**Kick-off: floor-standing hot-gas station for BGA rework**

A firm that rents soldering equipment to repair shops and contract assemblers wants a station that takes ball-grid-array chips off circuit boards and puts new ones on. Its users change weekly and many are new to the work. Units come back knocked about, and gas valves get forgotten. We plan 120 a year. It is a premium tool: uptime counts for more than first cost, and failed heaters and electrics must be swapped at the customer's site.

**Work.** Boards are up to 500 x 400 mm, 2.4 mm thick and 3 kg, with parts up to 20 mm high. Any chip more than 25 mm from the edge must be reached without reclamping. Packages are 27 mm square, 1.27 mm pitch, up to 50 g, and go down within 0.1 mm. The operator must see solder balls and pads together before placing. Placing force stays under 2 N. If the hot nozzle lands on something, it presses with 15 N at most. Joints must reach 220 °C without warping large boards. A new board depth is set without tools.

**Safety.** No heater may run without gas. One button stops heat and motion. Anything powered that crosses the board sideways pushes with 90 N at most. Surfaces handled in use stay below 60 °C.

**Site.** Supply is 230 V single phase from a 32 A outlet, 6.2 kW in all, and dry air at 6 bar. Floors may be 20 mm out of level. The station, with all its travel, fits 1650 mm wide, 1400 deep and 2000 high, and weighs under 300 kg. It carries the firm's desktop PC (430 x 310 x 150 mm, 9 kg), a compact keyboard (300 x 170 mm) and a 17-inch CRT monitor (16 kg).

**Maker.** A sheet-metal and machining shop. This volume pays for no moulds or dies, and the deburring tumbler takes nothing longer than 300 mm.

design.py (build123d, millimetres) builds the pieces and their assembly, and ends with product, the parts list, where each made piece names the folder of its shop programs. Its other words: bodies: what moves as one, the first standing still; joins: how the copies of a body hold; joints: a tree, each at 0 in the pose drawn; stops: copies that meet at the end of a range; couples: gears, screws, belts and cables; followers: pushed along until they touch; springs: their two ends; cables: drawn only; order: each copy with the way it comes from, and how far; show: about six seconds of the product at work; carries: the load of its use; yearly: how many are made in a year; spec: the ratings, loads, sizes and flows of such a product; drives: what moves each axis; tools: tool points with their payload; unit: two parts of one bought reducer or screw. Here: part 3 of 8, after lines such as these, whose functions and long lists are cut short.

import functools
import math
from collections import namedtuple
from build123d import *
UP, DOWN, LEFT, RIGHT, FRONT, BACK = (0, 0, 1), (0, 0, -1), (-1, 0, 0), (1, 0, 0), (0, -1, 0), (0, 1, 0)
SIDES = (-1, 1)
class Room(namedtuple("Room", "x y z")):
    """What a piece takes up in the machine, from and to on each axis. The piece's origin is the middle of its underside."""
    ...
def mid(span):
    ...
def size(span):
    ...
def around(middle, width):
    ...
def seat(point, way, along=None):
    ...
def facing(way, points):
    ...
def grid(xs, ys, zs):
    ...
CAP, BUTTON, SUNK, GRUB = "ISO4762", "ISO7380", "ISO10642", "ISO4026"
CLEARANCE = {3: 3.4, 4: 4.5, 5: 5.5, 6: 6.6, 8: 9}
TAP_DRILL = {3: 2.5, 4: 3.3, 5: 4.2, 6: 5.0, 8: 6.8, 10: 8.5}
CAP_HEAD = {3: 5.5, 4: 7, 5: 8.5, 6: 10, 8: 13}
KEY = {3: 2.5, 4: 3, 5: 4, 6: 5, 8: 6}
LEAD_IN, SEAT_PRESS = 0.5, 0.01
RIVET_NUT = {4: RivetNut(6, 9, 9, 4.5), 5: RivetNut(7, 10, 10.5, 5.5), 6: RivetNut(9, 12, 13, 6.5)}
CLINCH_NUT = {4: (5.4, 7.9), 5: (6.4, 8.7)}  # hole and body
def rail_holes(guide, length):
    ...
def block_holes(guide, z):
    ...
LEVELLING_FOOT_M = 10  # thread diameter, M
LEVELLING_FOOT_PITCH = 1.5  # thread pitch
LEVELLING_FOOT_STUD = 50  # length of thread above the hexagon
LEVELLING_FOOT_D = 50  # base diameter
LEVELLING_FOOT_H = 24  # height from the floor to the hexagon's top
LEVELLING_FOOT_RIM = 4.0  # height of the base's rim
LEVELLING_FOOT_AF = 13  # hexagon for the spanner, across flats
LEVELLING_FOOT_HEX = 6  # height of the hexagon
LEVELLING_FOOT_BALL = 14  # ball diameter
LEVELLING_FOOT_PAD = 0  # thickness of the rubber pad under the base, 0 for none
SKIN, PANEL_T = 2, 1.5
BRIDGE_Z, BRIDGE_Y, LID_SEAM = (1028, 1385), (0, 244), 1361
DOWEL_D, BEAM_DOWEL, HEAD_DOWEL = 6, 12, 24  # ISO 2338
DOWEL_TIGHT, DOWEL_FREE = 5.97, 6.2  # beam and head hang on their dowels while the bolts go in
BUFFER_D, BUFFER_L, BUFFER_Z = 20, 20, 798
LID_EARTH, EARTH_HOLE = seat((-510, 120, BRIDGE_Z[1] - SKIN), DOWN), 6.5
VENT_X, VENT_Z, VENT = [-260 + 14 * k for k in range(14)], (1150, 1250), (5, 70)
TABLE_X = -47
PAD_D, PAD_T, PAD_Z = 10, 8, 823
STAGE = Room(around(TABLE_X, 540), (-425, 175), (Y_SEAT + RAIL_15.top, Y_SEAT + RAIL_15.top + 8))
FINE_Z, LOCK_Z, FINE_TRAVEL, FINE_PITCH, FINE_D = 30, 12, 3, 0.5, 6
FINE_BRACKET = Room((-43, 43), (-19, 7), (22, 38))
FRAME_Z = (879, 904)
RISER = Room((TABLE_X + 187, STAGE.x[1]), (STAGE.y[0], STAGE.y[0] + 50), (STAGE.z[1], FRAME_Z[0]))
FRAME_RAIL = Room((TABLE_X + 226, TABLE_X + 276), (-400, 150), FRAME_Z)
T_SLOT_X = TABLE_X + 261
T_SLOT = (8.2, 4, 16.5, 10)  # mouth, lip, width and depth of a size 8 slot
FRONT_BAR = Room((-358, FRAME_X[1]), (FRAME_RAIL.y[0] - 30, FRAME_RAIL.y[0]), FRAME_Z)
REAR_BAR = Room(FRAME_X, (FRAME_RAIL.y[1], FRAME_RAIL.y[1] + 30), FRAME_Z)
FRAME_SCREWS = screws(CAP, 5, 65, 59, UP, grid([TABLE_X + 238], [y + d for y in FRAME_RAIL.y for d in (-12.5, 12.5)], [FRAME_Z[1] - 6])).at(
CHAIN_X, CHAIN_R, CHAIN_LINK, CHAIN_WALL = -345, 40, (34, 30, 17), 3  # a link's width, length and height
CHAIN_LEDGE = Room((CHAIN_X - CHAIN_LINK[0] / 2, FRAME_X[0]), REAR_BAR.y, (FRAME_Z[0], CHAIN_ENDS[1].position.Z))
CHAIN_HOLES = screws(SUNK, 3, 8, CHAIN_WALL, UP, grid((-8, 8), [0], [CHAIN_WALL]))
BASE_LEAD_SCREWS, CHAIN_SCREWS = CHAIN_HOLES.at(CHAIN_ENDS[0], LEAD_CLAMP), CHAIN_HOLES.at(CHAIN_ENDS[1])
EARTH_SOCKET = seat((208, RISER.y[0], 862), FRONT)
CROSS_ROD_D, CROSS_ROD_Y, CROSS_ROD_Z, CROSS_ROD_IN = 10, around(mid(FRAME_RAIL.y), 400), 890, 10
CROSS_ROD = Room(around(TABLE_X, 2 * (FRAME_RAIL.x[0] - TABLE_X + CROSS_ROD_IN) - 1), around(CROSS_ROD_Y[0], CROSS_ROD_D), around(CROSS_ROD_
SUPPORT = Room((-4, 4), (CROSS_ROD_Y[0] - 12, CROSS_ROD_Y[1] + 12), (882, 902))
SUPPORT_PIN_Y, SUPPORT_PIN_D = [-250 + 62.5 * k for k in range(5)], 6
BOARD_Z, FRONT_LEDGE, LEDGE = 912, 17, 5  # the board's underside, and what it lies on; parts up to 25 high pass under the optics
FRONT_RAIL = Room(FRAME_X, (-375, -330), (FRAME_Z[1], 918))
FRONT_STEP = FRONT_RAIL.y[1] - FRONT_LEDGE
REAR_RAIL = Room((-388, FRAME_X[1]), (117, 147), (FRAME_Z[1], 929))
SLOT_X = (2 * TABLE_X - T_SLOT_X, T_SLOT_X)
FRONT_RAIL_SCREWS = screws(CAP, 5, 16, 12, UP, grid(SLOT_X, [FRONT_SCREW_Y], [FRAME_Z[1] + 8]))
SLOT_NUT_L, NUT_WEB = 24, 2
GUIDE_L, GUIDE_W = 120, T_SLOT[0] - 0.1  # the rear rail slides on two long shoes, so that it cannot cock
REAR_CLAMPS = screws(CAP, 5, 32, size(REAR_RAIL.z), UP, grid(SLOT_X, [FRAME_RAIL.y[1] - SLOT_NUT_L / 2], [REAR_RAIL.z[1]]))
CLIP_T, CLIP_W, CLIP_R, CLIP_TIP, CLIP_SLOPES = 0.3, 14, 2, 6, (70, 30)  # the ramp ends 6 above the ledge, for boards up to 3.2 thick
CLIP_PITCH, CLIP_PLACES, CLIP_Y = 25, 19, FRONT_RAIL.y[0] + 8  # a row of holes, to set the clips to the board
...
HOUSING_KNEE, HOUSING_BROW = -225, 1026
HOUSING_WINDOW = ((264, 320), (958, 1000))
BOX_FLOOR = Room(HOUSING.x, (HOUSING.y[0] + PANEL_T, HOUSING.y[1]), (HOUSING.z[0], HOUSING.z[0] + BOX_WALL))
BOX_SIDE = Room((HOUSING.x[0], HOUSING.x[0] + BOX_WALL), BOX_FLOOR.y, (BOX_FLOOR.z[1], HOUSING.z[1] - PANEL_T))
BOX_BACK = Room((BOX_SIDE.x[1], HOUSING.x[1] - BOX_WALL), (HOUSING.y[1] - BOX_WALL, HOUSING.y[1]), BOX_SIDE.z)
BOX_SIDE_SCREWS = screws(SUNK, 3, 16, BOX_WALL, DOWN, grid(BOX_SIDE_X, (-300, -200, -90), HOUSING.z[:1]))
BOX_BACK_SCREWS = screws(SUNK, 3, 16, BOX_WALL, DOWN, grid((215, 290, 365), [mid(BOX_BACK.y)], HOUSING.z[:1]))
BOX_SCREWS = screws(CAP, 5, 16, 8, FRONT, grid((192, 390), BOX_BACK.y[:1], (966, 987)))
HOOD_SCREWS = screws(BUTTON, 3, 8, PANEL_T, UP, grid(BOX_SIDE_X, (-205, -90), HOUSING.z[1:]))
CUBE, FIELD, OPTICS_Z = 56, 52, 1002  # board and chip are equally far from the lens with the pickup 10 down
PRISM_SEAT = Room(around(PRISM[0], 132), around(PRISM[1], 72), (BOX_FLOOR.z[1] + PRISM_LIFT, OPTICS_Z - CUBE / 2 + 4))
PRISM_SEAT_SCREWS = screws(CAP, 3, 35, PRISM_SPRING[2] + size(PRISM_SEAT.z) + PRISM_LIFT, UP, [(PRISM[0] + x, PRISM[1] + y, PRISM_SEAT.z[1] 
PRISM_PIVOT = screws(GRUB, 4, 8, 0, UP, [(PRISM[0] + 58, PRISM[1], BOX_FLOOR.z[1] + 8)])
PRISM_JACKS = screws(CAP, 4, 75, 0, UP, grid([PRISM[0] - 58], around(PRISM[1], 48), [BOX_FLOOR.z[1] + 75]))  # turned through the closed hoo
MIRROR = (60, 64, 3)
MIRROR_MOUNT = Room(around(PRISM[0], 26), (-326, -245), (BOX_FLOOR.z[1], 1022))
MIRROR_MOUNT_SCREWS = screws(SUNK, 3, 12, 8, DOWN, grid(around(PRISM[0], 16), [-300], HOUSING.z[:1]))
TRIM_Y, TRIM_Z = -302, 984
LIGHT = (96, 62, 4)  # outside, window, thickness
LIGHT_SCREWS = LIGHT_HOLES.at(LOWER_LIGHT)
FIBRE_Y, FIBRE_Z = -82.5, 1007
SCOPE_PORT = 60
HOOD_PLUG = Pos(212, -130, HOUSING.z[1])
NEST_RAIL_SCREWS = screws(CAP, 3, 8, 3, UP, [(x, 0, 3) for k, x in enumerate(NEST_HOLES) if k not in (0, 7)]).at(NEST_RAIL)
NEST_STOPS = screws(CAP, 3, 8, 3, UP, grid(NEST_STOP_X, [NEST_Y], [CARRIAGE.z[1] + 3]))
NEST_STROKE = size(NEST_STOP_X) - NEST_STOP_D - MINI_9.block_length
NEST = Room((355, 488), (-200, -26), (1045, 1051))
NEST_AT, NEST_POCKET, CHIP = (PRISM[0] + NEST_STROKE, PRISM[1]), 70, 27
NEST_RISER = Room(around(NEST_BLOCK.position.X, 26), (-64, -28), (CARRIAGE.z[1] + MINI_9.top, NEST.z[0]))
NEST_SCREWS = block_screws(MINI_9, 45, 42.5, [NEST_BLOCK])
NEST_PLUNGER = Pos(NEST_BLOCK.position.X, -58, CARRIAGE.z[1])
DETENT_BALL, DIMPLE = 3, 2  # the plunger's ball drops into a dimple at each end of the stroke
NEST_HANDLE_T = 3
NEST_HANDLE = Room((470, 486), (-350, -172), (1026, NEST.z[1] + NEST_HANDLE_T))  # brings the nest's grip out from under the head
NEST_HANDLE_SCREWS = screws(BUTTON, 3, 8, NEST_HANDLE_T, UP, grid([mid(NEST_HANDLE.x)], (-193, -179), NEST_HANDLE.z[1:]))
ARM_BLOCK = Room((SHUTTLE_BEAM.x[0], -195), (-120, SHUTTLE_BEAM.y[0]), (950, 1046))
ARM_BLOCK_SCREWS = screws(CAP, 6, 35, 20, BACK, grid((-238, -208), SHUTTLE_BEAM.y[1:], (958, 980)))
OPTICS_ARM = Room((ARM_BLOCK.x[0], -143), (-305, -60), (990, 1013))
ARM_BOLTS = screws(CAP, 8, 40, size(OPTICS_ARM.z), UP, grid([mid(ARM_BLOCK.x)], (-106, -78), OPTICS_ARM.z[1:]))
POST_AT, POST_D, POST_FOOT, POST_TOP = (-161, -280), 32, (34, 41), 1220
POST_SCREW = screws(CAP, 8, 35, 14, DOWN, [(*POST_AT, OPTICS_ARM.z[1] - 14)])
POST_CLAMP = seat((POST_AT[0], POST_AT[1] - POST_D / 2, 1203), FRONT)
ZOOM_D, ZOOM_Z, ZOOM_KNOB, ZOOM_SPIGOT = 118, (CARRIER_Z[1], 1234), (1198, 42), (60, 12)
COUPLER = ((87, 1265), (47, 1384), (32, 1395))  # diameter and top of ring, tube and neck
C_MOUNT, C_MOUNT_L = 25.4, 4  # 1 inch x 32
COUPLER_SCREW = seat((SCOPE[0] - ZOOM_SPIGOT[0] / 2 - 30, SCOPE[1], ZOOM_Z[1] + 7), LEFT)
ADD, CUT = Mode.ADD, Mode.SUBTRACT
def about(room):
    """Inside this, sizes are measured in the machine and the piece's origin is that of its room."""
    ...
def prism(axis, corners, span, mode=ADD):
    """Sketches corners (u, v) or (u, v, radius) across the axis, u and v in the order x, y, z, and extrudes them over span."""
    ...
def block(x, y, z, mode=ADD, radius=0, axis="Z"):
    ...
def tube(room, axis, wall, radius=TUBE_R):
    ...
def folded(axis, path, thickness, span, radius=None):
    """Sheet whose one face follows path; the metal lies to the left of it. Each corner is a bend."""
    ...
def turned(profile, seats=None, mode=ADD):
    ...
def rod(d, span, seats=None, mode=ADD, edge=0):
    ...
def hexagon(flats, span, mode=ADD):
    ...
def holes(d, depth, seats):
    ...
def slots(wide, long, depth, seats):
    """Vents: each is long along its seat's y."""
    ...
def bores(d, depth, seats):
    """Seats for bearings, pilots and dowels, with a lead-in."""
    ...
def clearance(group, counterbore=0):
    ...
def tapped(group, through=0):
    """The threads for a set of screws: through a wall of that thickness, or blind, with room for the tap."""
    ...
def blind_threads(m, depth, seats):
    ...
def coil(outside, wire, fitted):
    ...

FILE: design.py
def make_riser():
    with BuildPart() as riser, about(RISER):
        block(*RISER)
        clearance(FRAME_SCREWS)
    return riser.part


def make_socket_riser():
    with BuildPart() as riser, about(RISER):
        block(*RISER)
        clearance(FRAME_SCREWS)
        blind_threads(6, 10, [EARTH_SOCKET])
        holes(TAP_DRILL[6], size(RISER.y), [EARTH_SOCKET])  # for its lead
    return riser.part


def make_frame_rail():
    mouth, lip, wide, deep = T_SLOT
    top = FRAME_Z[1]
    with BuildPart() as rail, about(FRAME_RAIL):
        block(*FRAME_RAIL)
        block(around(T_SLOT_X, mouth), FRAME_RAIL.y, (top - lip, top), CUT)
        block(around(T_SLOT_X, wide), FRAME_RAIL.y, (top - deep, top - lip), CUT)
        clearance(FRAME_SCREWS, 6)
        holes(CROSS_ROD_D + 0.1, CROSS_ROD_IN, facing(LEFT, grid(FRAME_RAIL.x[:1], CROSS_ROD_Y, [CROSS_ROD_Z])))
    return rail.part


def make_front_bar():
    with BuildPart() as bar, about(FRONT_BAR):
        block(*FRONT_BAR)
        clearance(FRAME_SCREWS, 6)
        tapped(HANDLE_SCREWS)
    return bar.part


def make_rear_bar():
    with BuildPart() as bar, about(REAR_BAR):
        block(*REAR_BAR)
        block(*CHAIN_LEDGE)
        clearance(FRAME_SCREWS, 6)
        tapped(CHAIN_SCREWS, size(CHAIN_LEDGE.z))
    return bar.part


def plain_rod(d, length):
    with BuildPart() as bar:
        rod(d, (0, length))
    return bar.part


def make_cross_rod():
    return plain_rod(CROSS_ROD_D, size(CROSS_ROD.x))


def make_board_support():
    with BuildPart() as support, about(SUPPORT):
        block(*SUPPORT)
        holes(CROSS_ROD_D + 0.1, size(SUPPORT.x), facing(RIGHT, grid(SUPPORT.x[1:], CROSS_ROD_Y, [CROSS_ROD_Z])))
        holes(4, SUPPORT.z[1] - CROSS_ROD_Z, [seat((0, CROSS_ROD_Y[0], SUPPORT.z[1]), UP)])
        blind_threads(4, 8.5, facing(UP, grid([0], SUPPORT_PIN_Y, SUPPORT.z[1:])))
    return support.part


def make_support_pin():
    high = BOARD_Z - SUPPORT.z[1]
    with BuildPart() as pin:
        turned([(0, -7), (3, -7), (4, -6.5), (4, -1.5), (3, -1.5), (3, 0), (SUPPORT_PIN_D, 0), (SUPPORT_PIN_D, high - 4), (2, high), (0, high)])
    return pin.part


def make_front_board_rail():
    with BuildPart() as rail, about(FRONT_RAIL):
        block(*FRONT_RAIL)
        block(FRONT_RAIL.x, (FRONT_STEP, FRONT_RAIL.y[1]), (BOARD_Z, FRONT_RAIL.z[1]), CUT)
        clearance(FRONT_RAIL_SCREWS, 6)
        blind_threads(CLIP_SCREWS.m, 7, [Pos(TABLE_X + (k - (CLIP_PLACES - 1) / 2) * CLIP_PITCH, CLIP_Y, FRONT_RAIL.z[1]) for k in range(CLIP_PLACES)])
    return rail.part


def make_rear_board_rail():
    with BuildPart() as rail, about(REAR_RAIL):
        block(*REAR_RAIL)
        block(REAR_RAIL.x, (REAR_RAIL.y[0], REAR_RAIL.y[0] + LEDGE), (BOARD_Z, REAR_RAIL.z[1]), CUT)
        clearance(REAR_CLAMPS)
        for x in SLOT_X:  # the shoes' keys keep the rail square
            block(around(x, GUIDE_W + 0.05), REAR_RAIL.y, (REAR_RAIL.z[0], REAR_RAIL.z[0] + NUT_WEB + 1), CUT)
        blind_threads(5, 19, [s * Pos(0, 0, size(REAR_RAIL.y) - LEDGE) for s in BOARD_PLUNGERS])
        rod(2.5, (0, 5), BOARD_PLUNGERS, CUT)
    return rail.part


def make_guide_nut():
    mouth, lip, wide, deep = T_SLOT
    back = SLOT_NUT_L / 2
    y = (back - GUIDE_L, back)
    with BuildPart() as shoe:
        block(around(0, wide - 0.7), y, (1 - deep, -lip))
        block(around(0, GUIDE_W), y, (-lip, -0.5))
        block(around(0, GUIDE_W), (REAR_RAIL.y[0] - FRAME_RAIL.y[1] + back, back), (-lip, NUT_WEB))
        rod(REAR_CLAMPS.m, (-deep, NUT_WEB), mode=CUT)
    return shoe.part


def make_board_clip():
    down, up = (math.radians(a) for a in CLIP_SLOPES)
    rounded = (CLIP_R + CLIP_T) * (math.cos((down - up) / 2) / math.cos((down + up) / 2) - 1)  # what the bend takes off the knee
    drop = FRONT_RAIL.z[1] - BOARD_Z + rounded  # the knee presses on the ledge; a board lies on the ledge before its edge lifts the ramp
    reach = FRONT_STEP - CLIP_Y + 1.5
    knee, rise = reach + drop / math.tan(down), CLIP_TIP + rounded
    with BuildPart() as clip:
        folded("X", [(-6, 0), (reach, 0), (knee, -drop), (knee + rise / math.tan(up), rise - drop)], CLIP_T, around(0, CLIP_W), CLIP_R)
        rod(CLEARANCE[3], (0, CLIP_T), mode=CUT)
    return clip.part


def handle_block(bore):
    with BuildPart() as lug, about(HANDLE_LUG):
        block(*HANDLE_LUG, radius=3, axis="X")
        holes(bore, size(HANDLE_LUG.x), [seat((HANDLE_LUG.x[1], HANDLE_Y, HANDLE_Z), RIGHT)])
        clearance(HANDLE_SCREWS)
    return lug.part


def make_handle_lug():
    return handle_block(HANDLE_D - 0.03)


def make_handle_stay():
    return handle_block(HANDLE_D + 0.1)  # halves the rod's span


def make_handle_rod():
    return plain_rod(HANDLE_D, size(HANDLE.x))


def make_probe_collar():
    with BuildPart() as collar:
        rod(COLLAR_D, (0, COLLAR_L), edge=1)
        rod(HANDLE_D + 0.1, (0, COLLAR_L), mode=CUT)
        holes(4, COLLAR_D / 2, [seat((COLLAR_D / 2, 0, COLLAR_L / 2), RIGHT)])
        rod(2.5, (0, COLLAR_L), [Pos(0, 7.5, 0)], CUT)  # holds a board thermocouple's wire
    return collar.part


def make_plenum_pan():
    (x0, x1), y, (z0, z1) = PLENUM
    with BuildPart() as pan, about(PLENUM):
        folded("Y", [(x0, z1), (x0, z0), (x1, z0), (x1, z1)], PLENUM_T, y)
        slots(*FOOT_SLOT, PLENUM_T, [seat((x, y, PLENUM_FRONT.z[0]), UP, (Vector(x, y, z) - PLENUM_MIDDLE).cross(Vector(UP))) for x, y, z in PLENUM_FEET])
        holes(2.2, 3, PLENUM_SIDE_SCREWS)
    return pan.part


def plenum_end(room):
    """An end wall that is welded into the pan all round; the top lies on its lip."""
    (x0, x1), (y0, y1), (z0, z1) = room
    folded("X", [(y1, z1), (y0, z1), (y0, z0 + 2 * PLENUM_T)], PLENUM_T, room.x)
    prism("Y", [(x0, z0, PLENUM_T), (x1, z0, PLENUM_T), (x1, mid(room.z)), (x0, mid(room.z))], (y0, y0 + PLENUM_T))
    holes(2.2, 4, PLENUM_END_SCREWS)


def make_plenum_front():
    with BuildPart() as wall, about(PLENUM_FRONT):
        plenum_end(PLENUM_FRONT)
    return wall.part


def make_plenum_back():
    with BuildPart() as wall, about(PLENUM_BACK):
        plenum_end(PLENUM_BACK)
        holes(ELEMENT_GLAND + 0.5, PLENUM_T, ELEMENT_ENDS)
        holes(BAFFLE_THREAD + 0.2, PLENUM_T, [PLENUM_INLET])
        holes(6.5, PLENUM_T, PLENUM_FITTINGS)
    return wall.part


def make_plenum_top():
    (x0, x1), y, (z0, z1) = PLENUM_TOP
    jets = [(mid(PLENUM.x) + (i - (JET_COUNT[0] - 1) / 2) * JET_PITCH, mid(CHAMBER.y) + (k - (JET_COUNT[1] - 1) / 2) * JET_PITCH, z1) for i in range(JET_COUNT[0]) for k in range(JET_COUNT[1])]
    with BuildPart() as top, about(PLENUM_TOP):
        folded("Y", [(x1, z0), (x1, z1), (x0, z1), (x0, z0)], PLENUM_T, y)
        holes(JET_D, PLENUM_T, facing(UP, jets))
        holes(3.2, PLENUM_T, PLENUM_TOP_SCREWS)
        wide, long, count = HEAT_BREAK
        slots(wide, long, PLENUM_T, [seat((TABLE_X + (k - (count - 1) / 2) * JET_PITCH, HEAT_BREAK_Y, z1), UP, BACK) for k in range(count)])
    return top.part


def make_plenum_baffle():
    with BuildPart() as pipe:
        rod(BAFFLE_D, (0, BAFFLE_L))
        rod(BAFFLE_D - 2 * BAFFLE_WALL, (0, BAFFLE_L), mode=CUT)
        holes(BAFFLE_THREAD, 9, [seat((0, 0, 0), DOWN), Pos(0, 0, BAFFLE_L)])  # M14 x 1
        holes(BAFFLE_HOLE, 2 * BAFFLE_WALL, [seat((s * BAFFLE_D / 2, 0, BAFFLE_L / 2 + (k - (BAFFLE_HOLES - 1) / 2) * BAFFLE_PITCH), (s, 0, 0)) for k in range(BAFFLE_HOLES) for s in SIDES])
    return pipe.part


def make_element_rest():
    x, (y0, y1), (z0, z1) = ELEMENT_REST
    wide, reach = REST_LEG
    with BuildPart() as rest, about(ELEMENT_REST):
        folded("X", [(y0, z1), (y0, z0), (y1, z0)], PLENUM_T, x)
        folded("X", [(mid((y0, y1)), z0), (y1 + reach, z0), (y1 + reach, FLOOR_LINING.z[0])], PLENUM_T, around(mid(x), wide))
    return rest.part


def make_terminal_cover():
    x, (y0, y1), (z0, z1) = TERMINAL_COVER
    low, clear = STAGE.z[1] + 1, PLENUM_TOP.y[1] + 1
    with BuildPart() as cover, about(TERMINAL_COVER):
        folded("X", [(y1, z0), (y1, z1), (clear, z1)], PLENUM_T, (x[0] + 3, x[1] - 3))
        folded("Y", [(x[1], low), (x[1], z1), (x[0], z1), (x[0], low)], PLENUM_T, (clear, y1 - 3))
        for side in ((x[0], x[0] + PLENUM_T), (x[1] - PLENUM_T, x[1])):  # the sides reach under the plenum's lip
            block(side, (y0, clear + 1), (low, z1 - 5))
        clearance(TERMINAL_COVER_SCREWS)
        holes(20.5, PLENUM_T, [TERMINAL_GLAND])
        holes(SMALL_GROMMET[0], PLENUM_T, TERMINAL_WAYS)
        holes(EARTH_HOLE, PLENUM_T, [TERMINAL_EARTH])
    return cover.part


# ================================================================ head
def make_backplate():
    (x0, x1), y, (z0, z1) = BACKPLATE
    with BuildPart() as plate, about(BACKPLATE):
        prism("Y", [(x0, z0, 3), (x1, z0, 3), (x1, z1, COVER_R - SKIN), (x0, z1, COVER_R - SKIN)], y)
        holes(HEAD_WAY[2], size(y), [seat((HEAD_WAY[0], y[1], HEAD_WAY[1]), BACK)])
        for group in (HEAD_BOLTS, STANDOFF_SCREWS, HEAD_FLOOR_SCREWS, HEATER_MOUNT_SCREWS, PICKUP_MOUNT_SCREWS):
            clearance(group)
        for group in (HEATER_RAIL_SCREWS, PICKUP_RAIL_SCREWS, FORK_SCREWS):
            tapped(group, size(y))
        tapped(WRAP_SCREWS)
        holes(4, size(y), [BACKPLATE_EARTH])
        rod(DOWEL_FREE, (0, HEAD_DOWEL), HEAD_DOWELS, CUT)
    return plate.part

def make_head_wrap():
    (x0, x1), y, (z0, z1) = HEAD_WRAP
    with BuildPart() as wrap, about(HEAD_WRAP):
        folded("Y", [(x1, z0), (x1, z1), (x0, z1), (x0, z0)], SKIN, y, COVER_R - SKIN)
        clearance(WRAP_SCREWS)
        holes(10, SKIN, [seat((*LEAD_AT, z1), UP)])
        holes(SIDE_PLUG_HOLE, SKIN, [SIDE_PLUG])
        holes(SMALL_GROMMET[0], SKIN, [CAMERA_WAY])
        holes(EARTH_HOLE, SKIN, [WRAP_EARTH])
        slots(*VENT, SKIN, [Pos(-20 + 12 * k, -130, z1) for k in range(8)])
    return wrap.part


def make_head_front():
    (x0, x1), (y0, y1), (z0, z1) = HEAD_FRONT
    ear, notch = COVER_NOTCH
    with BuildPart() as front, about(HEAD_FRONT):
        prism("Y", [(x0, z0, 12), (-ear, z0, 12), (-ear, notch, 6), (ear, notch, 6), (ear, z0, 12), (x1, z0, 12), (x1, z1, COVER_R), (x0, z1, COVER_R)], (y0, y1))
        fillet(front.faces().sort_by(Axis.Y)[0].edges(), COVER_EDGE)
        block((x0 + HEAD_RIM, x1 - HEAD_RIM), (y0 + HEAD_FACE_T, y1), (notch + HEAD_RIM, z1 - HEAD_RIM), CUT, 9, "Y")
        clearance(FRONT_SCREWS)
    return front.part


def make_cover_standoff():
    with BuildPart() as standoff:
        rod(STANDOFF_D, (0, STANDOFF_L), edge=LEAD_IN)
        blind_threads(5, 12, [seat((0, 0, 0), DOWN), seat((0, 0, STANDOFF_L), UP)])
    return standoff.part


def make_head_floor():
    x, (y0, y1) = HEAD_FLOOR_NOTCH
    with BuildPart() as floor, about(HEAD_FLOOR):
        block(*HEAD_FLOOR, radius=3)
        block((HEAD_FLOOR.x[0] - 5, x), (y0, y1), HEAD_FLOOR.z, CUT, 4)
        block(*HEAD_FLOOR_WINDOW, HEAD_FLOOR.z, CUT, 8)
        holes(9, size(HEAD_FLOOR.z), [REDUCER])
        holes(6, size(HEAD_FLOOR.z), [COOLING_JET])
        tapped(REDUCER_SCREWS, size(HEAD_FLOOR.z))
        tapped(HEAD_FLOOR_SCREWS)
    return floor.part


def make_heater_carriage():
    (x0, x1), y, (z0, z1) = HEATER_PLATE
    step_x, step_z = HEATER_PLATE_STEP
    with BuildPart() as plate, about(HEATER_PLATE):
        prism("Y", [(x0, z0, 3), (step_x, z0, 3), (step_x, step_z, 9), (x1, step_z, 1), (x1, z1, 1), (25, z1, 6), (25, 1262, 9), (x0, 1262, 6)], y)
        for group in (HEATER_BLOCK_SCREWS, NUT_BLOCK_SCREWS, HEATER_ARM_SCREWS):
            clearance(group)
        tapped(HEATER_FLAG_SCREWS)
    return plate.part


def lead_block(room, radius=8):
    """A block that stands out from the backplate or carriage, round at its free end."""
    (x0, x1), (y0, y1), z = room
    prism("Z", [(x0, y0, radius), (x1, y0, radius), (x1, y1), (x0, y1)], z)


def make_nut_block():
    with BuildPart() as piece, about(NUT_BLOCK):
        lead_block(NUT_BLOCK)
        bores(LEAD_NUT[0] + 1, size(NUT_BLOCK.z), [seat((*LEAD_AT, NUT_BLOCK.z[0]), DOWN)])
        rod(6.1, (0, size(NUT_BLOCK.z)), FLOAT_PINS, CUT)
        rod(HEATER_SPRING[0] + 0.5, (0, HEATER_SPRING[2]), FLOAT_PINS, CUT)
        tapped(NUT_BLOCK_SCREWS)
    return piece.part


def make_nut_plate():
    thick = size(NUT_PLATE.z)
    with BuildPart() as plate, about(NUT_PLATE):
        lead_block(NUT_PLATE)
        rod(LEAD_NUT[0] + 0.2, NUT_PLATE.z, [Pos(*LEAD_AT)], CUT)
        tapped(LEAD_NUT_SCREWS, thick)
        holes(5, thick, FLOAT_PINS)
        holes(8, thick, [HEATER_TOUCH])  # M8 x 1
    return plate.part


def make_heater_spring():
    return coil(*HEATER_SPRING[:3])


def make_foot_bearing_block():
    with BuildPart() as piece, about(FOOT_BEARING):
        lead_block(FOOT_BEARING)
        top = [seat((*LEAD_AT, FOOT_BEARING.z[1]), UP)]
        bores(BEARING_608[2] + SEAT_PRESS, BEARING_608[3] + 1, top)  # the outer ring floats
        holes(18, size(FOOT_BEARING.z), top)
        tapped(HEATER_MOUNT_SCREWS)
    return piece.part


def make_thrust_bearing_block():
    with BuildPart() as piece, about(THRUST_BEARING):
        lead_block(THRUST_BEARING)
        top = [seat((*LEAD_AT, THRUST_BEARING.z[1]), UP)]
        bores(BEARING_608[2], 2 * BEARING_608[3], top)
        holes(18, size(THRUST_BEARING.z), top)
        tapped(RETAINER_SCREWS)
        tapped(HEATER_MOUNT_SCREWS)
    return piece.part


def make_bearing_retainer():
    with BuildPart() as plate, about(RETAINER):
        block(*RETAINER, radius=8)
        rod(18, RETAINER.z, [Pos(*LEAD_AT)], CUT)
        clearance(RETAINER_SCREWS)
    return plate.part


def make_heater_motor_plate():
    with BuildPart() as plate, about(MOTOR_PLATE):
        lead_block(MOTOR_PLATE, 4)
        bores(NEMA_23[3] + 0.1, size(MOTOR_PLATE.z), [seat((*LEAD_AT, MOTOR_PLATE.z[1]), UP)])
        tapped(HEATER_MOTOR_SCREWS, size(MOTOR_PLATE.z))
        tapped(HEATER_MOUNT_SCREWS)
    return plate.part


def knob(d, span, bore, depth, grub, open_end):
    """A plain round knob for a shaft, with a set screw."""
    rod(d, (0, size(span)), edge=1)
    holes(bore, depth, [seat((0, 0, 0), DOWN) if open_end == DOWN else seat((0, 0, size(span)), UP)])
    holes(grub.m, d / 2, [seat((0, d / 2, grub.seats[0].position.Z - span[0]), BACK)])


def make_wind_knob():
    with BuildPart() as piece:
        knob(WIND_KNOB_D, WIND_KNOB_Z, NEMA_23[4] + 0.05, 20, WIND_GRUB, DOWN)
    return piece.part


def make_theta_knob():
    with BuildPart() as piece:
        knob(THETA_KNOB_D, THETA_KNOB_Z, 6.1, 18, THETA_GRUB, UP)
    return piece.part


def make_sensor_flag():
    with BuildPart() as flag:
        block((0, FLAG_T), (HEATER_PLATE.y[0], HEATER_PLATE.y[1]), around(0, FLAG_H), radius=1, axis="X")
        block((0, FLAG_T), (HEATER_PLATE.y[0], FLAG_TIP), around(0, 8), radius=1, axis="X")
        clearance(HEATER_FLAG_SCREWS.at(HEATER_FLAG.inverse()))
    return flag.part


def make_pickup_flag():
    with BuildPart() as flag:
        block((0, FLAG_T), (FLOAT_PLATE.y[0], FLOAT_PLATE.y[1]), around(0, FLAG_H), radius=1, axis="X")
        block((0, FLAG_T), (FLOAT_PLATE.y[0], FLAG_TIP), around(0, 8), radius=1, axis="X")
        clearance(PICKUP_FLAG_SCREWS.at(PICKUP_FLAG.inverse()))
    return flag.part


def make_heater_arm():
    with BuildPart() as arm, about(HEATER_ARM):
        lead_block(HEATER_ARM, 3)
        rod(BARREL_D + 3, HEATER_ARM.z, [Pos(*AXIS)], CUT)  # an air gap round the barrel
        tapped(HEATER_SCREWS, size(HEATER_ARM.z))
        tapped(HEATER_ARM_SCREWS)
        tapped(SHIELD_SCREWS)
    return arm.part


def make_heater_cap():
    flange, thick, boss, high, spigot, chamber = HEATER_CAP
    inside, port = BARREL_SPIGOT, HEATER_PORT_Z - BARREL_Z[1]
    with BuildPart() as cap:
        turned([(chamber, -spigot), (inside - 1, -spigot), (inside, 0.5 - spigot), (inside, 0), (flange, 0), (flange, thick), (boss, thick), (boss, high - 0.5), (boss - 1, high),
                (BUSH_POCKET[0], high), (BUSH_POCKET[0], high - BUSH_POCKET[1]), (QUILL_WAY, high - BUSH_POCKET[1]), (QUILL_WAY, CAP_CHAMBER), (chamber, CAP_CHAMBER)])
        home = Pos(*AXIS, BARREL_Z[1]).inverse()
        clearance(HEATER_SCREWS.at(home))
        tapped(BUSH_COVER_SCREWS.at(home))
        holes(4, boss / 2, [home * HEATER_CUTOUT])
        holes(4, thick, [home * HEATER_EARTH])
        holes(6, boss / 2, [seat((boss / 2, 0, port), RIGHT)])  # M6 gas port
        holes(6.5, boss / 2, [seat((0, -boss / 2, port), FRONT)])  # the element's leads are potted in it with ceramic cement
    return cap.part


def make_bush_cover():
    with BuildPart() as cover:
        rod(BUSH_COVER[0], (0, BUSH_COVER[1]))
        rod(QUILL_WAY + 0.5, (0, BUSH_COVER[1]), mode=CUT)
        clearance(BUSH_COVER_SCREWS.at(Pos(*AXIS, CAP_TOP).inverse()))
    return cover.part


def make_heater_barrel():
    with BuildPart() as barrel:
        rod(BARREL_D, (0, size(BARREL_Z)))
        rod(BARREL_D - 2 * BARREL_WALL, (0, size(BARREL_Z)), mode=CUT)
        bored, deep = BARREL_SEAT
        turned([(0, 0), (bored, 0), (bored, deep), (BARREL_D - 2 * BARREL_WALL, deep + BARREL_WALL), (0, deep + BARREL_WALL)], [Pos(), seat((0, 0, size(BARREL_Z)), DOWN)], CUT)
        home = Pos(*AXIS, BARREL_Z[0]).inverse()
        clearance(SEAT_SCREWS.at(home))
        holes(4.5, 3, [home * HEATER_PROBE, home * NOZZLE_CUTOUT])
    return barrel.part


def make_nozzle_seat():
    inside, (low, shoulder, top) = BARREL_SPIGOT, [z - SEAT_Z[0] for z in SEAT_Z]
    bore, home = NOZZLE_COLLAR[0] + 0.1, Pos(*AXIS, SEAT_Z[0]).inverse()
    with BuildPart() as piece:
        turned([(bore, LEAD_IN), (bore + 1, low), (BARREL_D - 1, low), (BARREL_D, 0.5), (BARREL_D, shoulder), (inside, shoulder), (inside, top - 0.5), (inside - 1, top), (bore, top)])
        holes(3, 12, [home * s for s in SEAT_SCREWS.seats])
        holes(4, 14, [home * HEATER_PROBE, home * NOZZLE_CUTOUT, home * NOZZLE_SCREW])
        rod(KEY_D - 0.02, (-1, KEY_L), [home * NOZZLE_KEY], CUT)
        holes(2.1, 4, [Pos(*CORE_PIN, top)])
    return piece.part


def make_nozzle_body():
    with BuildPart() as body:
        tube(Room(around(0, NOZZLE_W), around(0, NOZZLE_W), (0, size(NOZZLE_Z))), "Z", 1, 2)
    return body.part


def make_nozzle_roof():
    with BuildPart() as roof:
        block(around(0, NOZZLE_W), around(0, NOZZLE_W), (0, 1), radius=2)
        rod(NOZZLE_COLLAR[1], (0, 1), mode=CUT)
    return roof.part


def make_nozzle_collar():
    outside, bore, high = NOZZLE_COLLAR
    with BuildPart() as collar:
        turned([(bore, 0), (outside, 0), (outside, high - LEAD_IN), (outside - 1, high), (bore, high)])
        slots(KEY_D + 0.05, 10, 3.5, [Rot(0, 0, 90 + a) * Pos(0, outside / 2 - 1, high) for a in KEY_SLOTS])
    return collar.part


def make_nozzle_baffle():
    with BuildPart() as baffle:
        block(around(0, NOZZLE_W - 2.2), around(0, NOZZLE_W - 2.2), (0, 1), radius=1)
        rod(QUILL_WAY + 0.5, (0, 1), mode=CUT)
        for s in SIDES:  # gas slots
            block(around(0, 20), around(s * 13, 3), (0, 1), CUT, 1)
            block(around(s * 13, 3), around(0, 20), (0, 1), CUT, 1)
    return baffle.part


def make_heat_shield():
    (x0, x1), (y0, y1), z = SHIELD
    with BuildPart() as shield, about(SHIELD):
        folded("Z", [(x0, y1), (x0, y0), (x1, y0), (x1, y1)], 1, z)
        clearance(SHIELD_SCREWS)
        holes(5, 1, facing(FRONT, grid((-20, -10, 0, 10, 20), [y0], [z[0] + 15 * k for k in range(1, 6)])))
    return shield.part


def make_float_plate():
    with BuildPart() as plate, about(FLOAT_PLATE):
        block(*FLOAT_PLATE)
        clearance(FLOAT_BLOCK_SCREWS, 3.4)
        tapped(PICKUP_ARM_SCREWS)
    return plate.part


def make_pickup_arm():
    (x0, x1), (y0, y1), z = PICKUP_ARM
    with BuildPart() as arm, about(PICKUP_ARM):
        prism("Z", [(FLOAT_PLATE.x[0], y1, 2), (FLOAT_PLATE.x[1], y1, 2), (FLOAT_PLATE.x[1], -110, 20), (x1, -110, 14), (x1, -140, 14), (-60, -140, 20), (-92, y0, 12), (x0, y0, 12),
                    (x0, -148, 12), (FLOAT_PLATE.x[0], -118, 20)], z)
        for at in (AXIS, THETA_AT):
            bores(BEARING_688[2] - SEAT_PRESS, size(z) - THETA_LIP, [seat((*at, z[1]), UP)])
            rod(13.5, z, [Pos(*at)], CUT)
        clearance(PICKUP_ARM_SCREWS, 4.5)
        rod(4, z, [Pos(*HANGER_PIN), Pos(*BALANCE_PIN)], CUT)
        slots(*IDLER_SLOT, size(z), [Pos(*IDLER_AT, z[1])])
    return arm.part


def make_drive_bracket():
    (x0, x1), (y0, y1), (z0, z1) = DRIVE_BRACKET
    with BuildPart() as bracket, about(DRIVE_BRACKET):
        block((x0, x1), FLOAT_PLATE.y, (z0, z1))
        prism("Z", [(x0, y1), (x0, -80, 6), (-84, -80, 7), (-84, y0, 6), (x1, y0, 6), (x1, y1)], (z0, SHELF_TOP))
        top = lambda at: [seat((*at, SHELF_TOP), UP)]
        holes(10.4, 8, top(PICKUP_AT))
        holes(HANGER_WAY, 8, top(HANGER_PIN))
        holes(BALANCE_WAY, 8, top(BALANCE_PIN))
        holes(8, 8, top(TOUCH_SENSOR))  # M8 x 1
        tapped(PICKUP_NUT_SCREWS, 8)
        clearance(DRIVE_BLOCK_SCREWS, 3.4)
        tapped(PICKUP_FLAG_SCREWS)
    return bracket.part


def make_balance_spring():
    return coil(*BALANCE_SPRING[:3])


def make_pickup_motor_plate():
    with BuildPart() as plate, about(PICKUP_MOTOR_PLATE):
        lead_block(PICKUP_MOTOR_PLATE, 4)
        bores(NEMA_17[3] + 0.1, size(PICKUP_MOTOR_PLATE.z), [seat((*PICKUP_AT, PICKUP_MOTOR_PLATE.z[0]), DOWN)])
        clearance(PICKUP_MOTOR_SCREWS)
        tapped(PICKUP_MOUNT_SCREWS)
    return plate.part


def make_screw_steady():
    with BuildPart() as steady, about(STEADY):
        lead_block(STEADY, 12)
        bores(12, size(STEADY.z), [seat((*PICKUP_AT, STEADY.z[1]), UP)])
        tapped(PICKUP_MOUNT_SCREWS)
    return steady.part


def theta_journal():
    """What spindle and sleeve share: a flange under the lower bearing, and the seat for bearings and pulley."""
    length, d, flange = size(SPINDLE_Z), BEARING_688[0], PICKUP_ARM.z[0] + THETA_LIP - SPINDLE_Z[0]
    turned([(0, 0), (10, 0), (10.5, 0.25), (10.5, flange), (d, flange), (d, length - LEAD_IN), (d - 1, length), (0, length)])


def make_pickup_spindle():
    with BuildPart() as spindle:
        theta_journal()
        blind_threads(5, 6, [seat((0, 0, 0), DOWN), seat((0, 0, size(SPINDLE_Z)), UP)])
        rod(3.2, (0, size(SPINDLE_Z)), mode=CUT)  # vacuum
    return spindle.part


def make_theta_sleeve():
    seat_d, deep = SPLINE_NUT
    with BuildPart() as sleeve:
        theta_journal()
        rod(SLEEVE_HUB, (-deep, 2))
        rod(SLEEVE_BORE, (0, size(SPINDLE_Z)), mode=CUT)
        bores(seat_d + 2 * SEAT_PRESS, deep, [seat((0, 0, -deep), DOWN)])  # a slip fit, locked by the set screw
        holes(SPLINE_GRUB.m, SLEEVE_HUB / 2, SPLINE_GRUB.at(Pos(*THETA_AT, SPINDLE_Z[0]).inverse()).seats)
    return sleeve.part


def make_pickup_tube():
    with BuildPart() as piece:
        rod(PICKUP_TUBE[0], (0, size(PICKUP_TUBE[2])))
        rod(PICKUP_TUBE[1], (0, size(PICKUP_TUBE[2])), mode=CUT)
    return piece.part


def make_pickup_tip():
    (outside, bore, (shoulder, _)), (stub, end) = PICKUP_TUBE, TIP_STUB
    high = shoulder - end
    with BuildPart() as tip:
        turned([(TIP_BORE, 0), (stub, 0), (stub, high - 4), (outside, high - 1.5), (outside, high), (bore - 0.1, high), (bore - 0.1, high + 3), (TIP_BORE, high + 3)])
    return tip.part


# ================================================================ optics shuttle
def make_shuttle_beam():
    with BuildPart() as beam, about(SHUTTLE_BEAM):
        block(*SHUTTLE_BEAM)
        for group in (SHUTTLE_BEAM_SCREWS, ANCHOR_SCREWS, ARM_BLOCK_SCREWS):
            clearance(group)
        tapped(END_STOP_SCREWS)
        tapped(SHUTTLE_RAIL_SCREWS)
    return beam.part


def make_shuttle_carriage():
    x, (y0, y1), (z0, z1) = CARRIAGE
    with BuildPart() as carriage, about(CARRIAGE):
        block(*CARRIAGE)
        block(x, (y0 + CARRIAGE_WALL, y1 - CARRIAGE_WALL), (z0, z1 - CARRIAGE_WALL), CUT)  # the cylinder lies in this channel
        clearance(SHUTTLE_BLOCK_SCREWS, size(CARRIAGE.y) - SHUTTLE_BLOCK_SCREWS.grip)  # through both walls, for the key
        tapped(ROD_LUG_SCREWS)
        tapped(BOX_SCREWS._replace(seats=BOX_SCREWS.seats[::2]), CARRIAGE_WALL)
        tapped(BOX_SCREWS._replace(seats=BOX_SCREWS.seats[1::2]))
        tapped(NEST_RAIL_SCREWS, CARRIAGE_WALL)
        tapped(NEST_STOPS, CARRIAGE_WALL)
        holes(DIMPLE, 2, [NEST_PLUNGER, Pos(-NEST_STROKE, 0) * NEST_PLUNGER])
    return carriage.part


def make_rod_lug():
    with BuildPart() as lug, about(ROD_LUG):
        block(*ROD_LUG, radius=4, axis="X")
        holes(6, size(ROD_LUG.x), [seat((ROD_LUG.x[1], mid(CARRIAGE.y), SHUTTLE_Z), RIGHT)])
        clearance(ROD_LUG_SCREWS, 4.5)
    return lug.part


def make_cylinder_anchor():
    with BuildPart() as anchor, about(ANCHOR):
        block(*ANCHOR)
        tapped(PIVOT_SCREW)
        tapped(ANCHOR_SCREWS)
        holes(8, 60, DAMPERS[:1])  # M8 x 1
    return anchor.part


def make_end_stop():
    with BuildPart() as stop, about(END_STOP):
        block(*END_STOP)
        clearance(END_STOP_SCREWS)
        holes(8, 60, DAMPERS[1:])  # M8 x 1
    return stop.part


def make_housing_floor():
    with BuildPart() as floor, about(BOX_FLOOR):
        block(*BOX_FLOOR)
        block(around(PRISM[0], FIELD), around(PRISM[1], FIELD), BOX_FLOOR.z, CUT, 4)
        for group in (BOX_SIDE_SCREWS, BOX_BACK_SCREWS, MIRROR_MOUNT_SCREWS):
            clearance(group)
        tapped(PRISM_SEAT_SCREWS, size(BOX_FLOOR.z))
        tapped(LIGHT_SCREWS, size(BOX_FLOOR.z))
        rod(5.5, BOX_FLOOR.z, [Pos(PRISM[0], FIBRE_Y)], CUT)
    return floor.part


def hood_path():
    return [(HOUSING.y[1], HOUSING.z[1]), (HOUSING_KNEE, HOUSING.z[1]), (HOUSING.y[0], HOUSING_BROW), (HOUSING.y[0], HOUSING.z[0])]


def make_housing_side():
    (y0, y1), (z0, z1) = BOX_SIDE[1:]
    with BuildPart() as side, about(BOX_SIDE):
        prism("X", [(y0, z0), (y1, z0), (y1, z1), (HOUSING_KNEE + 1, z1), (y0, HOUSING_BROW - 2, 4)], BOX_SIDE.x)
        tapped(BOX_SIDE_SCREWS)
        tapped(HOOD_SCREWS)
    return side.part


def make_housing_back():
    with BuildPart() as back, about(BOX_BACK):
        block(*BOX_BACK)
        clearance(BOX_SCREWS)
        tapped(BOX_BACK_SCREWS)
        holes(12, size(BOX_BACK.y), [seat((PRISM[0], BOX_BACK.y[1], FIBRE_Z), BACK)])
    return back.part


def make_housing_hood():
    slope = math.degrees(math.atan2(HOUSING.z[1] - HOUSING_BROW, HOUSING_KNEE - HOUSING.y[0]))
    port = Pos(PRISM[0], HOUSING_KNEE, HOUSING.z[1]) * Rot(slope, 0, 0) * Pos(0, SCOPE[1] - HOUSING_KNEE, 0)
    with BuildPart() as hood, about(HOUSING):
        folded("X", hood_path(), PANEL_T, HOUSING.x)
        block(around(PRISM[0], LIGHT[1]), around(PRISM[1], LIGHT[1]), (HOUSING.z[1] - PANEL_T, HOUSING.z[1]), CUT, 2)
        block(HOUSING_WINDOW[0], (HOUSING.y[0], BOX_FLOOR.y[0]), HOUSING_WINDOW[1], CUT, 8, "Y")
        holes(SCOPE_PORT, PANEL_T + 1, [port * Pos(0, 0, 0.5)])
        holes(SIDE_PLUG_HOLE, PANEL_T, [HOOD_PLUG])
        holes(5.5, PANEL_T, [Pos(PRISM[0], FIBRE_Y, HOUSING.z[1])])
        clearance(HOOD_SCREWS)
        rod(5.5, (0, 20), PRISM_JACKS.seats, CUT)  # for the key
    return hood.part


def make_prism_seat():
    with BuildPart() as piece, about(PRISM_SEAT):
        block(*PRISM_SEAT, radius=4)
        block(around(PRISM[0], FIELD - 2), around(PRISM[1], FIELD - 2), PRISM_SEAT.z, CUT, 4)
        block(around(PRISM[0], CUBE + 0.1), PRISM_SEAT.y, (OPTICS_Z - CUBE / 2, PRISM_SEAT.z[1]), CUT)
        block(around(PRISM[0], CUBE + 1), PRISM_SEAT.y, (PRISM_SEAT.z[0], PRISM_SEAT.z[0] + 2.5), CUT)  # room for the polariser
        clearance(PRISM_SEAT_SCREWS)
        feet = [Pos(s.position.X, s.position.Y, PRISM_SEAT.z[1]) for s in PRISM_JACKS.seats + PRISM_PIVOT.seats]
        holes(PRISM_JACKS.m, size(PRISM_SEAT.z), feet)
        holes(5.5, size(PRISM_SEAT.z) - 9, feet)
    return piece.part


def make_mirror_mount():
    x, (y0, y1), (z0, z1) = MIRROR_MOUNT
    face = SCOPE[1] + OPTICS_Z - MIRROR[2] * math.sqrt(2)  # y + z on the leaf that carries the mirror at 45 degrees
    back, foot, post = face - 6, z0 + 6, y0 + 8
    with BuildPart() as mount, about(MIRROR_MOUNT):
        prism("X", [(y0, z0), (face - z0 - 2, z0), (face - z0 - 2, z0 + 2), (face - z1, z1), (face - z1 - 3, z1 - 3), (TRIM_Y, back - TRIM_Y, 4), (TRIM_Y, TRIM_Z - 5, 1),
                    (back - TRIM_Z + 5, TRIM_Z - 5, 4), (back - foot, foot, 3.5), (post, foot, 4), (post, TRIM_Z + 8, 1), (y0, TRIM_Z + 8, 1)], x)
        tapped(MIRROR_MOUNT_SCREWS, foot - z0)
        holes(4, post - y0, [seat((PRISM[0], y0, TRIM_Z), FRONT)])
    return mount.part


def make_nest_riser():
    with BuildPart() as riser, about(NEST_RISER):
        block(*NEST_RISER, radius=2)
        holes(4.5, NEST_SCREWS.grip + 1, NEST_SCREWS.seats)
        blind_threads(5, 12, [seat((NEST_PLUNGER.position.X, NEST_PLUNGER.position.Y, NEST_RISER.z[0]), DOWN)])
    return riser.part


def make_chip_nest():
    (x0, x1), (y0, y1), z = NEST
    with BuildPart() as nest, about(NEST):
        prism("Z", [(x0, y0, 5), (x1, y0, 5), (x1, y1, 4), (448, y1, 4), (448, -62, 7), (x0, -62, 5)], z)
        block(around(NEST_AT[0], NEST_POCKET), around(NEST_AT[1], NEST_POCKET), (z[1] - 3, z[1]), CUT, 6)
        block(around(NEST_AT[0], 26), around(NEST_AT[1] - NEST_POCKET / 2, 24), z, CUT, 8)  # a fingertip lifts the insert here
        clearance(NEST_SCREWS, 4.5)
        tapped(NEST_HANDLE_SCREWS, size(z))
    return nest.part


def make_nest_handle():
    x, (y0, y1), (z0, z1) = NEST_HANDLE
    with BuildPart() as handle, about(NEST_HANDLE):
        folded("X", [(y1, z1), (y0, z1), (y0, z0)], NEST_HANDLE_T, x)
        clearance(NEST_HANDLE_SCREWS)
    return handle.part


def make_nest_insert():
    window = around(0, CHIP + 0.3)
    with BuildPart() as insert:
        block(around(0, NEST_POCKET - 0.2), around(0, NEST_POCKET - 0.2), (0, 1.5), radius=6)
        block(window, window, (0, 1.5), CUT)
        rod(3, (0, 1.5), [Pos(p) for p in grid(window, window, [0])], CUT)  # room for the chip's corners
    return insert.part

# ================================================================ microscope
def make_arm_block():
    x, (y0, y1), (z0, z1) = ARM_BLOCK
    ledge, wall = OPTICS_ARM.z[0], OPTICS_ARM.y[1]
    with BuildPart() as piece, about(ARM_BLOCK):
        prism("X", [(y0, z0), (y1, z0), (y1, BRIDGE_Z[0] - 3), (-3, BRIDGE_Z[0] - 3), (-3, z1), (wall, z1), (wall, ledge), (y0, ledge)], x)
        tapped(ARM_BLOCK_SCREWS)
        tapped(ARM_BOLTS)
    return piece.part


def make_optics_arm():
    (x0, x1), (y0, y1), z = OPTICS_ARM
    with BuildPart() as arm, about(OPTICS_ARM):
        prism("Z", [(x0, y1, 1), (x0, y0, 40), (x1, y0, 17), (x1, -255, 17), (ARM_BLOCK.x[1], -202, 40), (ARM_BLOCK.x[1], y1, 1)], z)
        clearance(ARM_BOLTS)
        clearance(POST_SCREW, size(z) - POST_SCREW.grip)
    return arm.part


def make_optics_post():
    high, (foot, step) = POST_TOP - OPTICS_ARM.z[1], POST_FOOT
    with BuildPart() as post:
        turned([(0, 0), (foot - 1, 0), (foot, 0.5), (foot, step), (POST_D, step + 1), (POST_D, high - 3), (POST_D - 6, high), (0, high)])
        blind_threads(8, 24, [seat((0, 0, 0), DOWN)])
        holes(8.5, POST_D, [Pos(*POST_AT, OPTICS_ARM.z[1]).inverse() * POST_CLAMP])
    return post.part


def make_camera_coupler():
    (ring, ring_top), (barrel, barrel_top), (neck, top) = [(d, z - ZOOM_Z[1]) for d, z in COUPLER]
    socket, deep = ZOOM_SPIGOT[0] + 0.1, ZOOM_SPIGOT[1] + 1
    with BuildPart() as coupler:
        turned([(socket, deep), (socket, LEAD_IN), (socket + 1, 0), (ring - 6, 0), (ring, 3), (ring, ring_top - 1), (ring - 2, ring_top), (barrel, ring_top), (barrel, barrel_top - 1),
                (barrel - 2, barrel_top), (neck, barrel_top), (neck, top), (C_MOUNT - 1.4, top), (C_MOUNT - 1.4, top + 1.3), (C_MOUNT, top + 1.3), (C_MOUNT, top + C_MOUNT_L), (20, top + C_MOUNT_L), (20, deep)])
        holes(4, 15, [seat((-ring / 2, 0, COUPLER_SCREW.position.Z - ZOOM_Z[1]), LEFT)])
    return coupler.part


# ================================================================ bought: fasteners, guides and bearings
@functools.cache
def fastener(standard, m, length):
    tip = 0.12 * m
    shank = [(0, -length), (m - 2 * tip, -length), (m, tip - length)]
    with BuildPart() as screw:
        if standard == CAP:
            top, key = m, KEY[m]
            turned([*shank, (m, 0), (CAP_HEAD[m], 0), (CAP_HEAD[m], 0.9 * m), (0.9 * CAP_HEAD[m], m), (0, m)])
        elif standard == BUTTON:
            top, key, head = 0.55 * m, KEY[m] * 0.8, {3: 5.7, 4: 7.6, 5: 9.5, 6: 10.5}[m]
            turned([*shank, (m, 0), (head, 0), (head, 0.15 * top), (0.88 * head, 0.5 * top), (0.56 * head, top), (0, top)])
        elif standard == SUNK:
            top, key = 0, KEY[m] * 0.8
            turned([*shank, (m, -0.62 * m), (2.24 * m, 0), (0, 0)])
        else:
            top, key = 0, m / 2
            turned([*shank, (m, 0), (0, 0)])
        hexagon(key, (top - 0.45 * m, top), CUT)
    return screw.part


def screwed(*groups):
    return [place * fastener(*group[:3]) for group in groups for place in group.seats]


def make_tapping_screw():
    with BuildPart() as screw:
        turned([(0, -6.5), (0.6, -6.5), (2.9, -4.2), (2.9, 0), (5.5, 0), (5.5, 1.4), (3.6, 2.4), (0, 2.4)])
        block(around(0, 3), around(0, 0.7), (1.2, 2.4), CUT)
        block(around(0, 0.7), around(0, 3), (1.2, 2.4), CUT)
    return screw.part


@functools.cache
def nut(m, flats, high):
    with BuildPart() as piece:
        hexagon(flats, (0, high))
        rod(m, (0, high), mode=CUT)
    return piece.part


def make_lock_nut():
    with BuildPart() as piece:
        hexagon(10, (0, 5.2))
        turned([(0, 5), (9.4, 5), (9.4, 5.2), (8, 7), (0, 7)])
        rod(6, (0, 7), mode=CUT)
    return piece.part


@functools.cache
def rivet_nut(m):
    hole, head, length, thread = RIVET_NUT[m]
    neck = hole - 1.4
    with BuildPart() as piece:  # without the collar that setting folds out behind the wall
        turned([(neck, 0), (head, 0), (hole, (hole - head) / 2), (hole, -length), (m, -length), (m, thread - length), (neck, thread - length)])
    return piece.part


@functools.cache
def clinch_nut(m):
    shank, body = CLINCH_NUT[m]
    with BuildPart() as piece:
        turned([(m, -0.9), (shank, -0.9), (shank, 0), (body, 0), (body, 2), (m, 2)])
    return piece.part


@functools.cache
def ring(bore, outside, high):
    with BuildPart() as piece:
        turned([(bore, 0), (outside, 0), (outside, high), (bore, high)])
    return piece.part


def outer_ring(bearing):
    return ring(bearing[1] + 0.1, bearing[2], bearing[3])


def inner_ring(bearing):
    return ring(bearing[0], bearing[1], bearing[3])


@functools.cache
def thumb_screw(m, length, head, high):
    with BuildPart() as screw:
        rod(m, (-length, 0.5), edge=0.12 * m)
        rod(head, (0, high), edge=0.8)
    return screw.part


def rail_section(guide, length, play, mode=ADD):
    w, waist, h = guide.width / 2 + play, guide.width * 0.39 + play, guide.height
    half = [(w, -play), (w, 0.45 * h), (waist, 0.58 * h), (waist, 0.68 * h), (w, 0.8 * h), (w, h + play)]
    prism("X", half + [(-y, z) for y, z in half[::-1]], around(0, length), mode)


@functools.cache
def profile_rail(guide, length):
    with BuildPart() as rail:
        rail_section(guide, length, 0)
        top = [Pos(x, 0, guide.height) for x in rail_holes(guide, length)]
        holes(guide.m + 0.5, guide.height, top)
        holes(guide.head, guide.sink, top)
    return rail.part


@functools.cache
def rail_block(guide):
    with BuildPart() as piece:
        block(around(0, guide.steel), around(0, guide.block_width), (guide.gap, guide.top))
        block(around(0, guide.block_length), around(0, guide.block_width - 1), (guide.gap, guide.top - 0.6))  # end caps and wipers
        rail_section(guide, guide.block_length, 0.1, CUT)
        holes(guide.m, guide.deep, [Pos(p) for p in block_holes(guide, guide.top)])
    return piece.part


def make_levelling_foot_stud():
    ball = LEVELLING_FOOT_PAD + 3 + LEVELLING_FOOT_BALL / 2 - LEVELLING_FOOT_H
    with BuildPart() as stud:
        Cylinder(LEVELLING_FOOT_M / 2, LEVELLING_FOOT_STUD, align=(Align.CENTER, Align.CENTER, Align.MIN))
        chamfer(stud.edges().sort_by(Axis.Z)[-1], LEVELLING_FOOT_PITCH * 0.6)
        with BuildSketch():
            RegularPolygon(LEVELLING_FOOT_AF / 2, 6, major_radius=False)
        extrude(amount=-LEVELLING_FOOT_HEX)
        with Locations((0, 0, ball)):
            Sphere(LEVELLING_FOOT_BALL / 2)
            Cylinder(LEVELLING_FOOT_BALL * 0.29, -LEVELLING_FOOT_HEX - ball, align=(Align.CENTER, Align.CENTER, Align.MIN))
    return stud.part


def make_levelling_foot_base():
    floor = -LEVELLING_FOOT_H
    ball = floor + LEVELLING_FOOT_PAD + 3 + LEVELLING_FOOT_BALL / 2
    top = ball + LEVELLING_FOOT_BALL * 0.24  # the socket closes over the ball and holds it
    with BuildPart() as base:
        with BuildSketch(Plane.XZ):
            with BuildLine():
                Polyline((0, floor + LEVELLING_FOOT_PAD), (LEVELLING_FOOT_D / 2, floor + LEVELLING_FOOT_PAD), (LEVELLING_FOOT_D / 2, floor + LEVELLING_FOOT_PAD + LEVELLING_FOOT_RIM), (LEVELLING_FOOT_BALL * 0.85, top - LEVELLING_FOOT_BALL * 0.2), (LEVELLING_FOOT_BALL * 0.72, top), (0, top), close=True)
            make_face()
        revolve(axis=Axis.Z)
        fillet(base.edges().filter_by(GeomType.CIRCLE).group_by(SortBy.RADIUS)[-1].sort_by(Axis.Z)[-1], LEVELLING_FOOT_RIM * 0.4)
        if LEVELLING_FOOT_PAD:  # the rubber pad, set in a little from the rim
            with Locations((0, 0, floor)):
                Cylinder(LEVELLING_FOOT_D / 2 - 1, LEVELLING_FOOT_PAD, align=(Align.CENTER, Align.CENTER, Align.MIN))
        with Locations((0, 0, ball)):
            Sphere(LEVELLING_FOOT_BALL / 2 + 0.1, mode=Mode.SUBTRACT)
    return base.part


def make_buffer():
    with BuildPart() as buffer:
        rod(BUFFER_D, (0, BUFFER_L), edge=1)
        rod(6, (-18, 1))
    return buffer.part


def make_pad():
    with BuildPart() as pad:
        rod(PAD_D, (-PAD_T, 0))
    return pad.part


def make_fine_screw():
    with BuildPart() as screw:
        rod(FINE_D, (-size(FINE_BRACKET.x) - 9, 1), edge=0.4)
        rod(10, (0, 5))
        rod(20, (4, 20), edge=1)
    return screw.part


def make_slot_nut():
    mouth, lip, wide, deep = T_SLOT
    with BuildPart() as piece:
        block(around(0, wide - 0.7), around(0, SLOT_NUT_L), (-deep + 1, -lip))
        block(around(0, mouth - 0.3), around(0, SLOT_NUT_L), (-lip, -1))
        rod(5, (-deep, 0), mode=CUT)
    return piece.part


def make_board_plunger():
    with BuildPart() as plunger:
        turned([(0, -2), (2.4, -2), (2.4, 6), (5, 6), (5, 24), (0, 24)])
        hexagon(2.5, (22, 24), CUT)
    return plunger.part


def make_earth_socket():
    with BuildPart() as socket:
        rod(6, (-8, 1))
        rod(15, (0, 9), edge=1)
        holes(4, 9, [Pos(0, 0, 9)])
    return socket.part


def make_chain_end():
    wide, long, high = CHAIN_LINK
    with BuildPart() as link:
        block(around(0, wide), around(0, long), (0, high), radius=2, axis="X")
        block(around(0, wide - 2 * CHAIN_WALL), around(0, long), (CHAIN_WALL, high), CUT)
        clearance(CHAIN_HOLES)
    return link.part
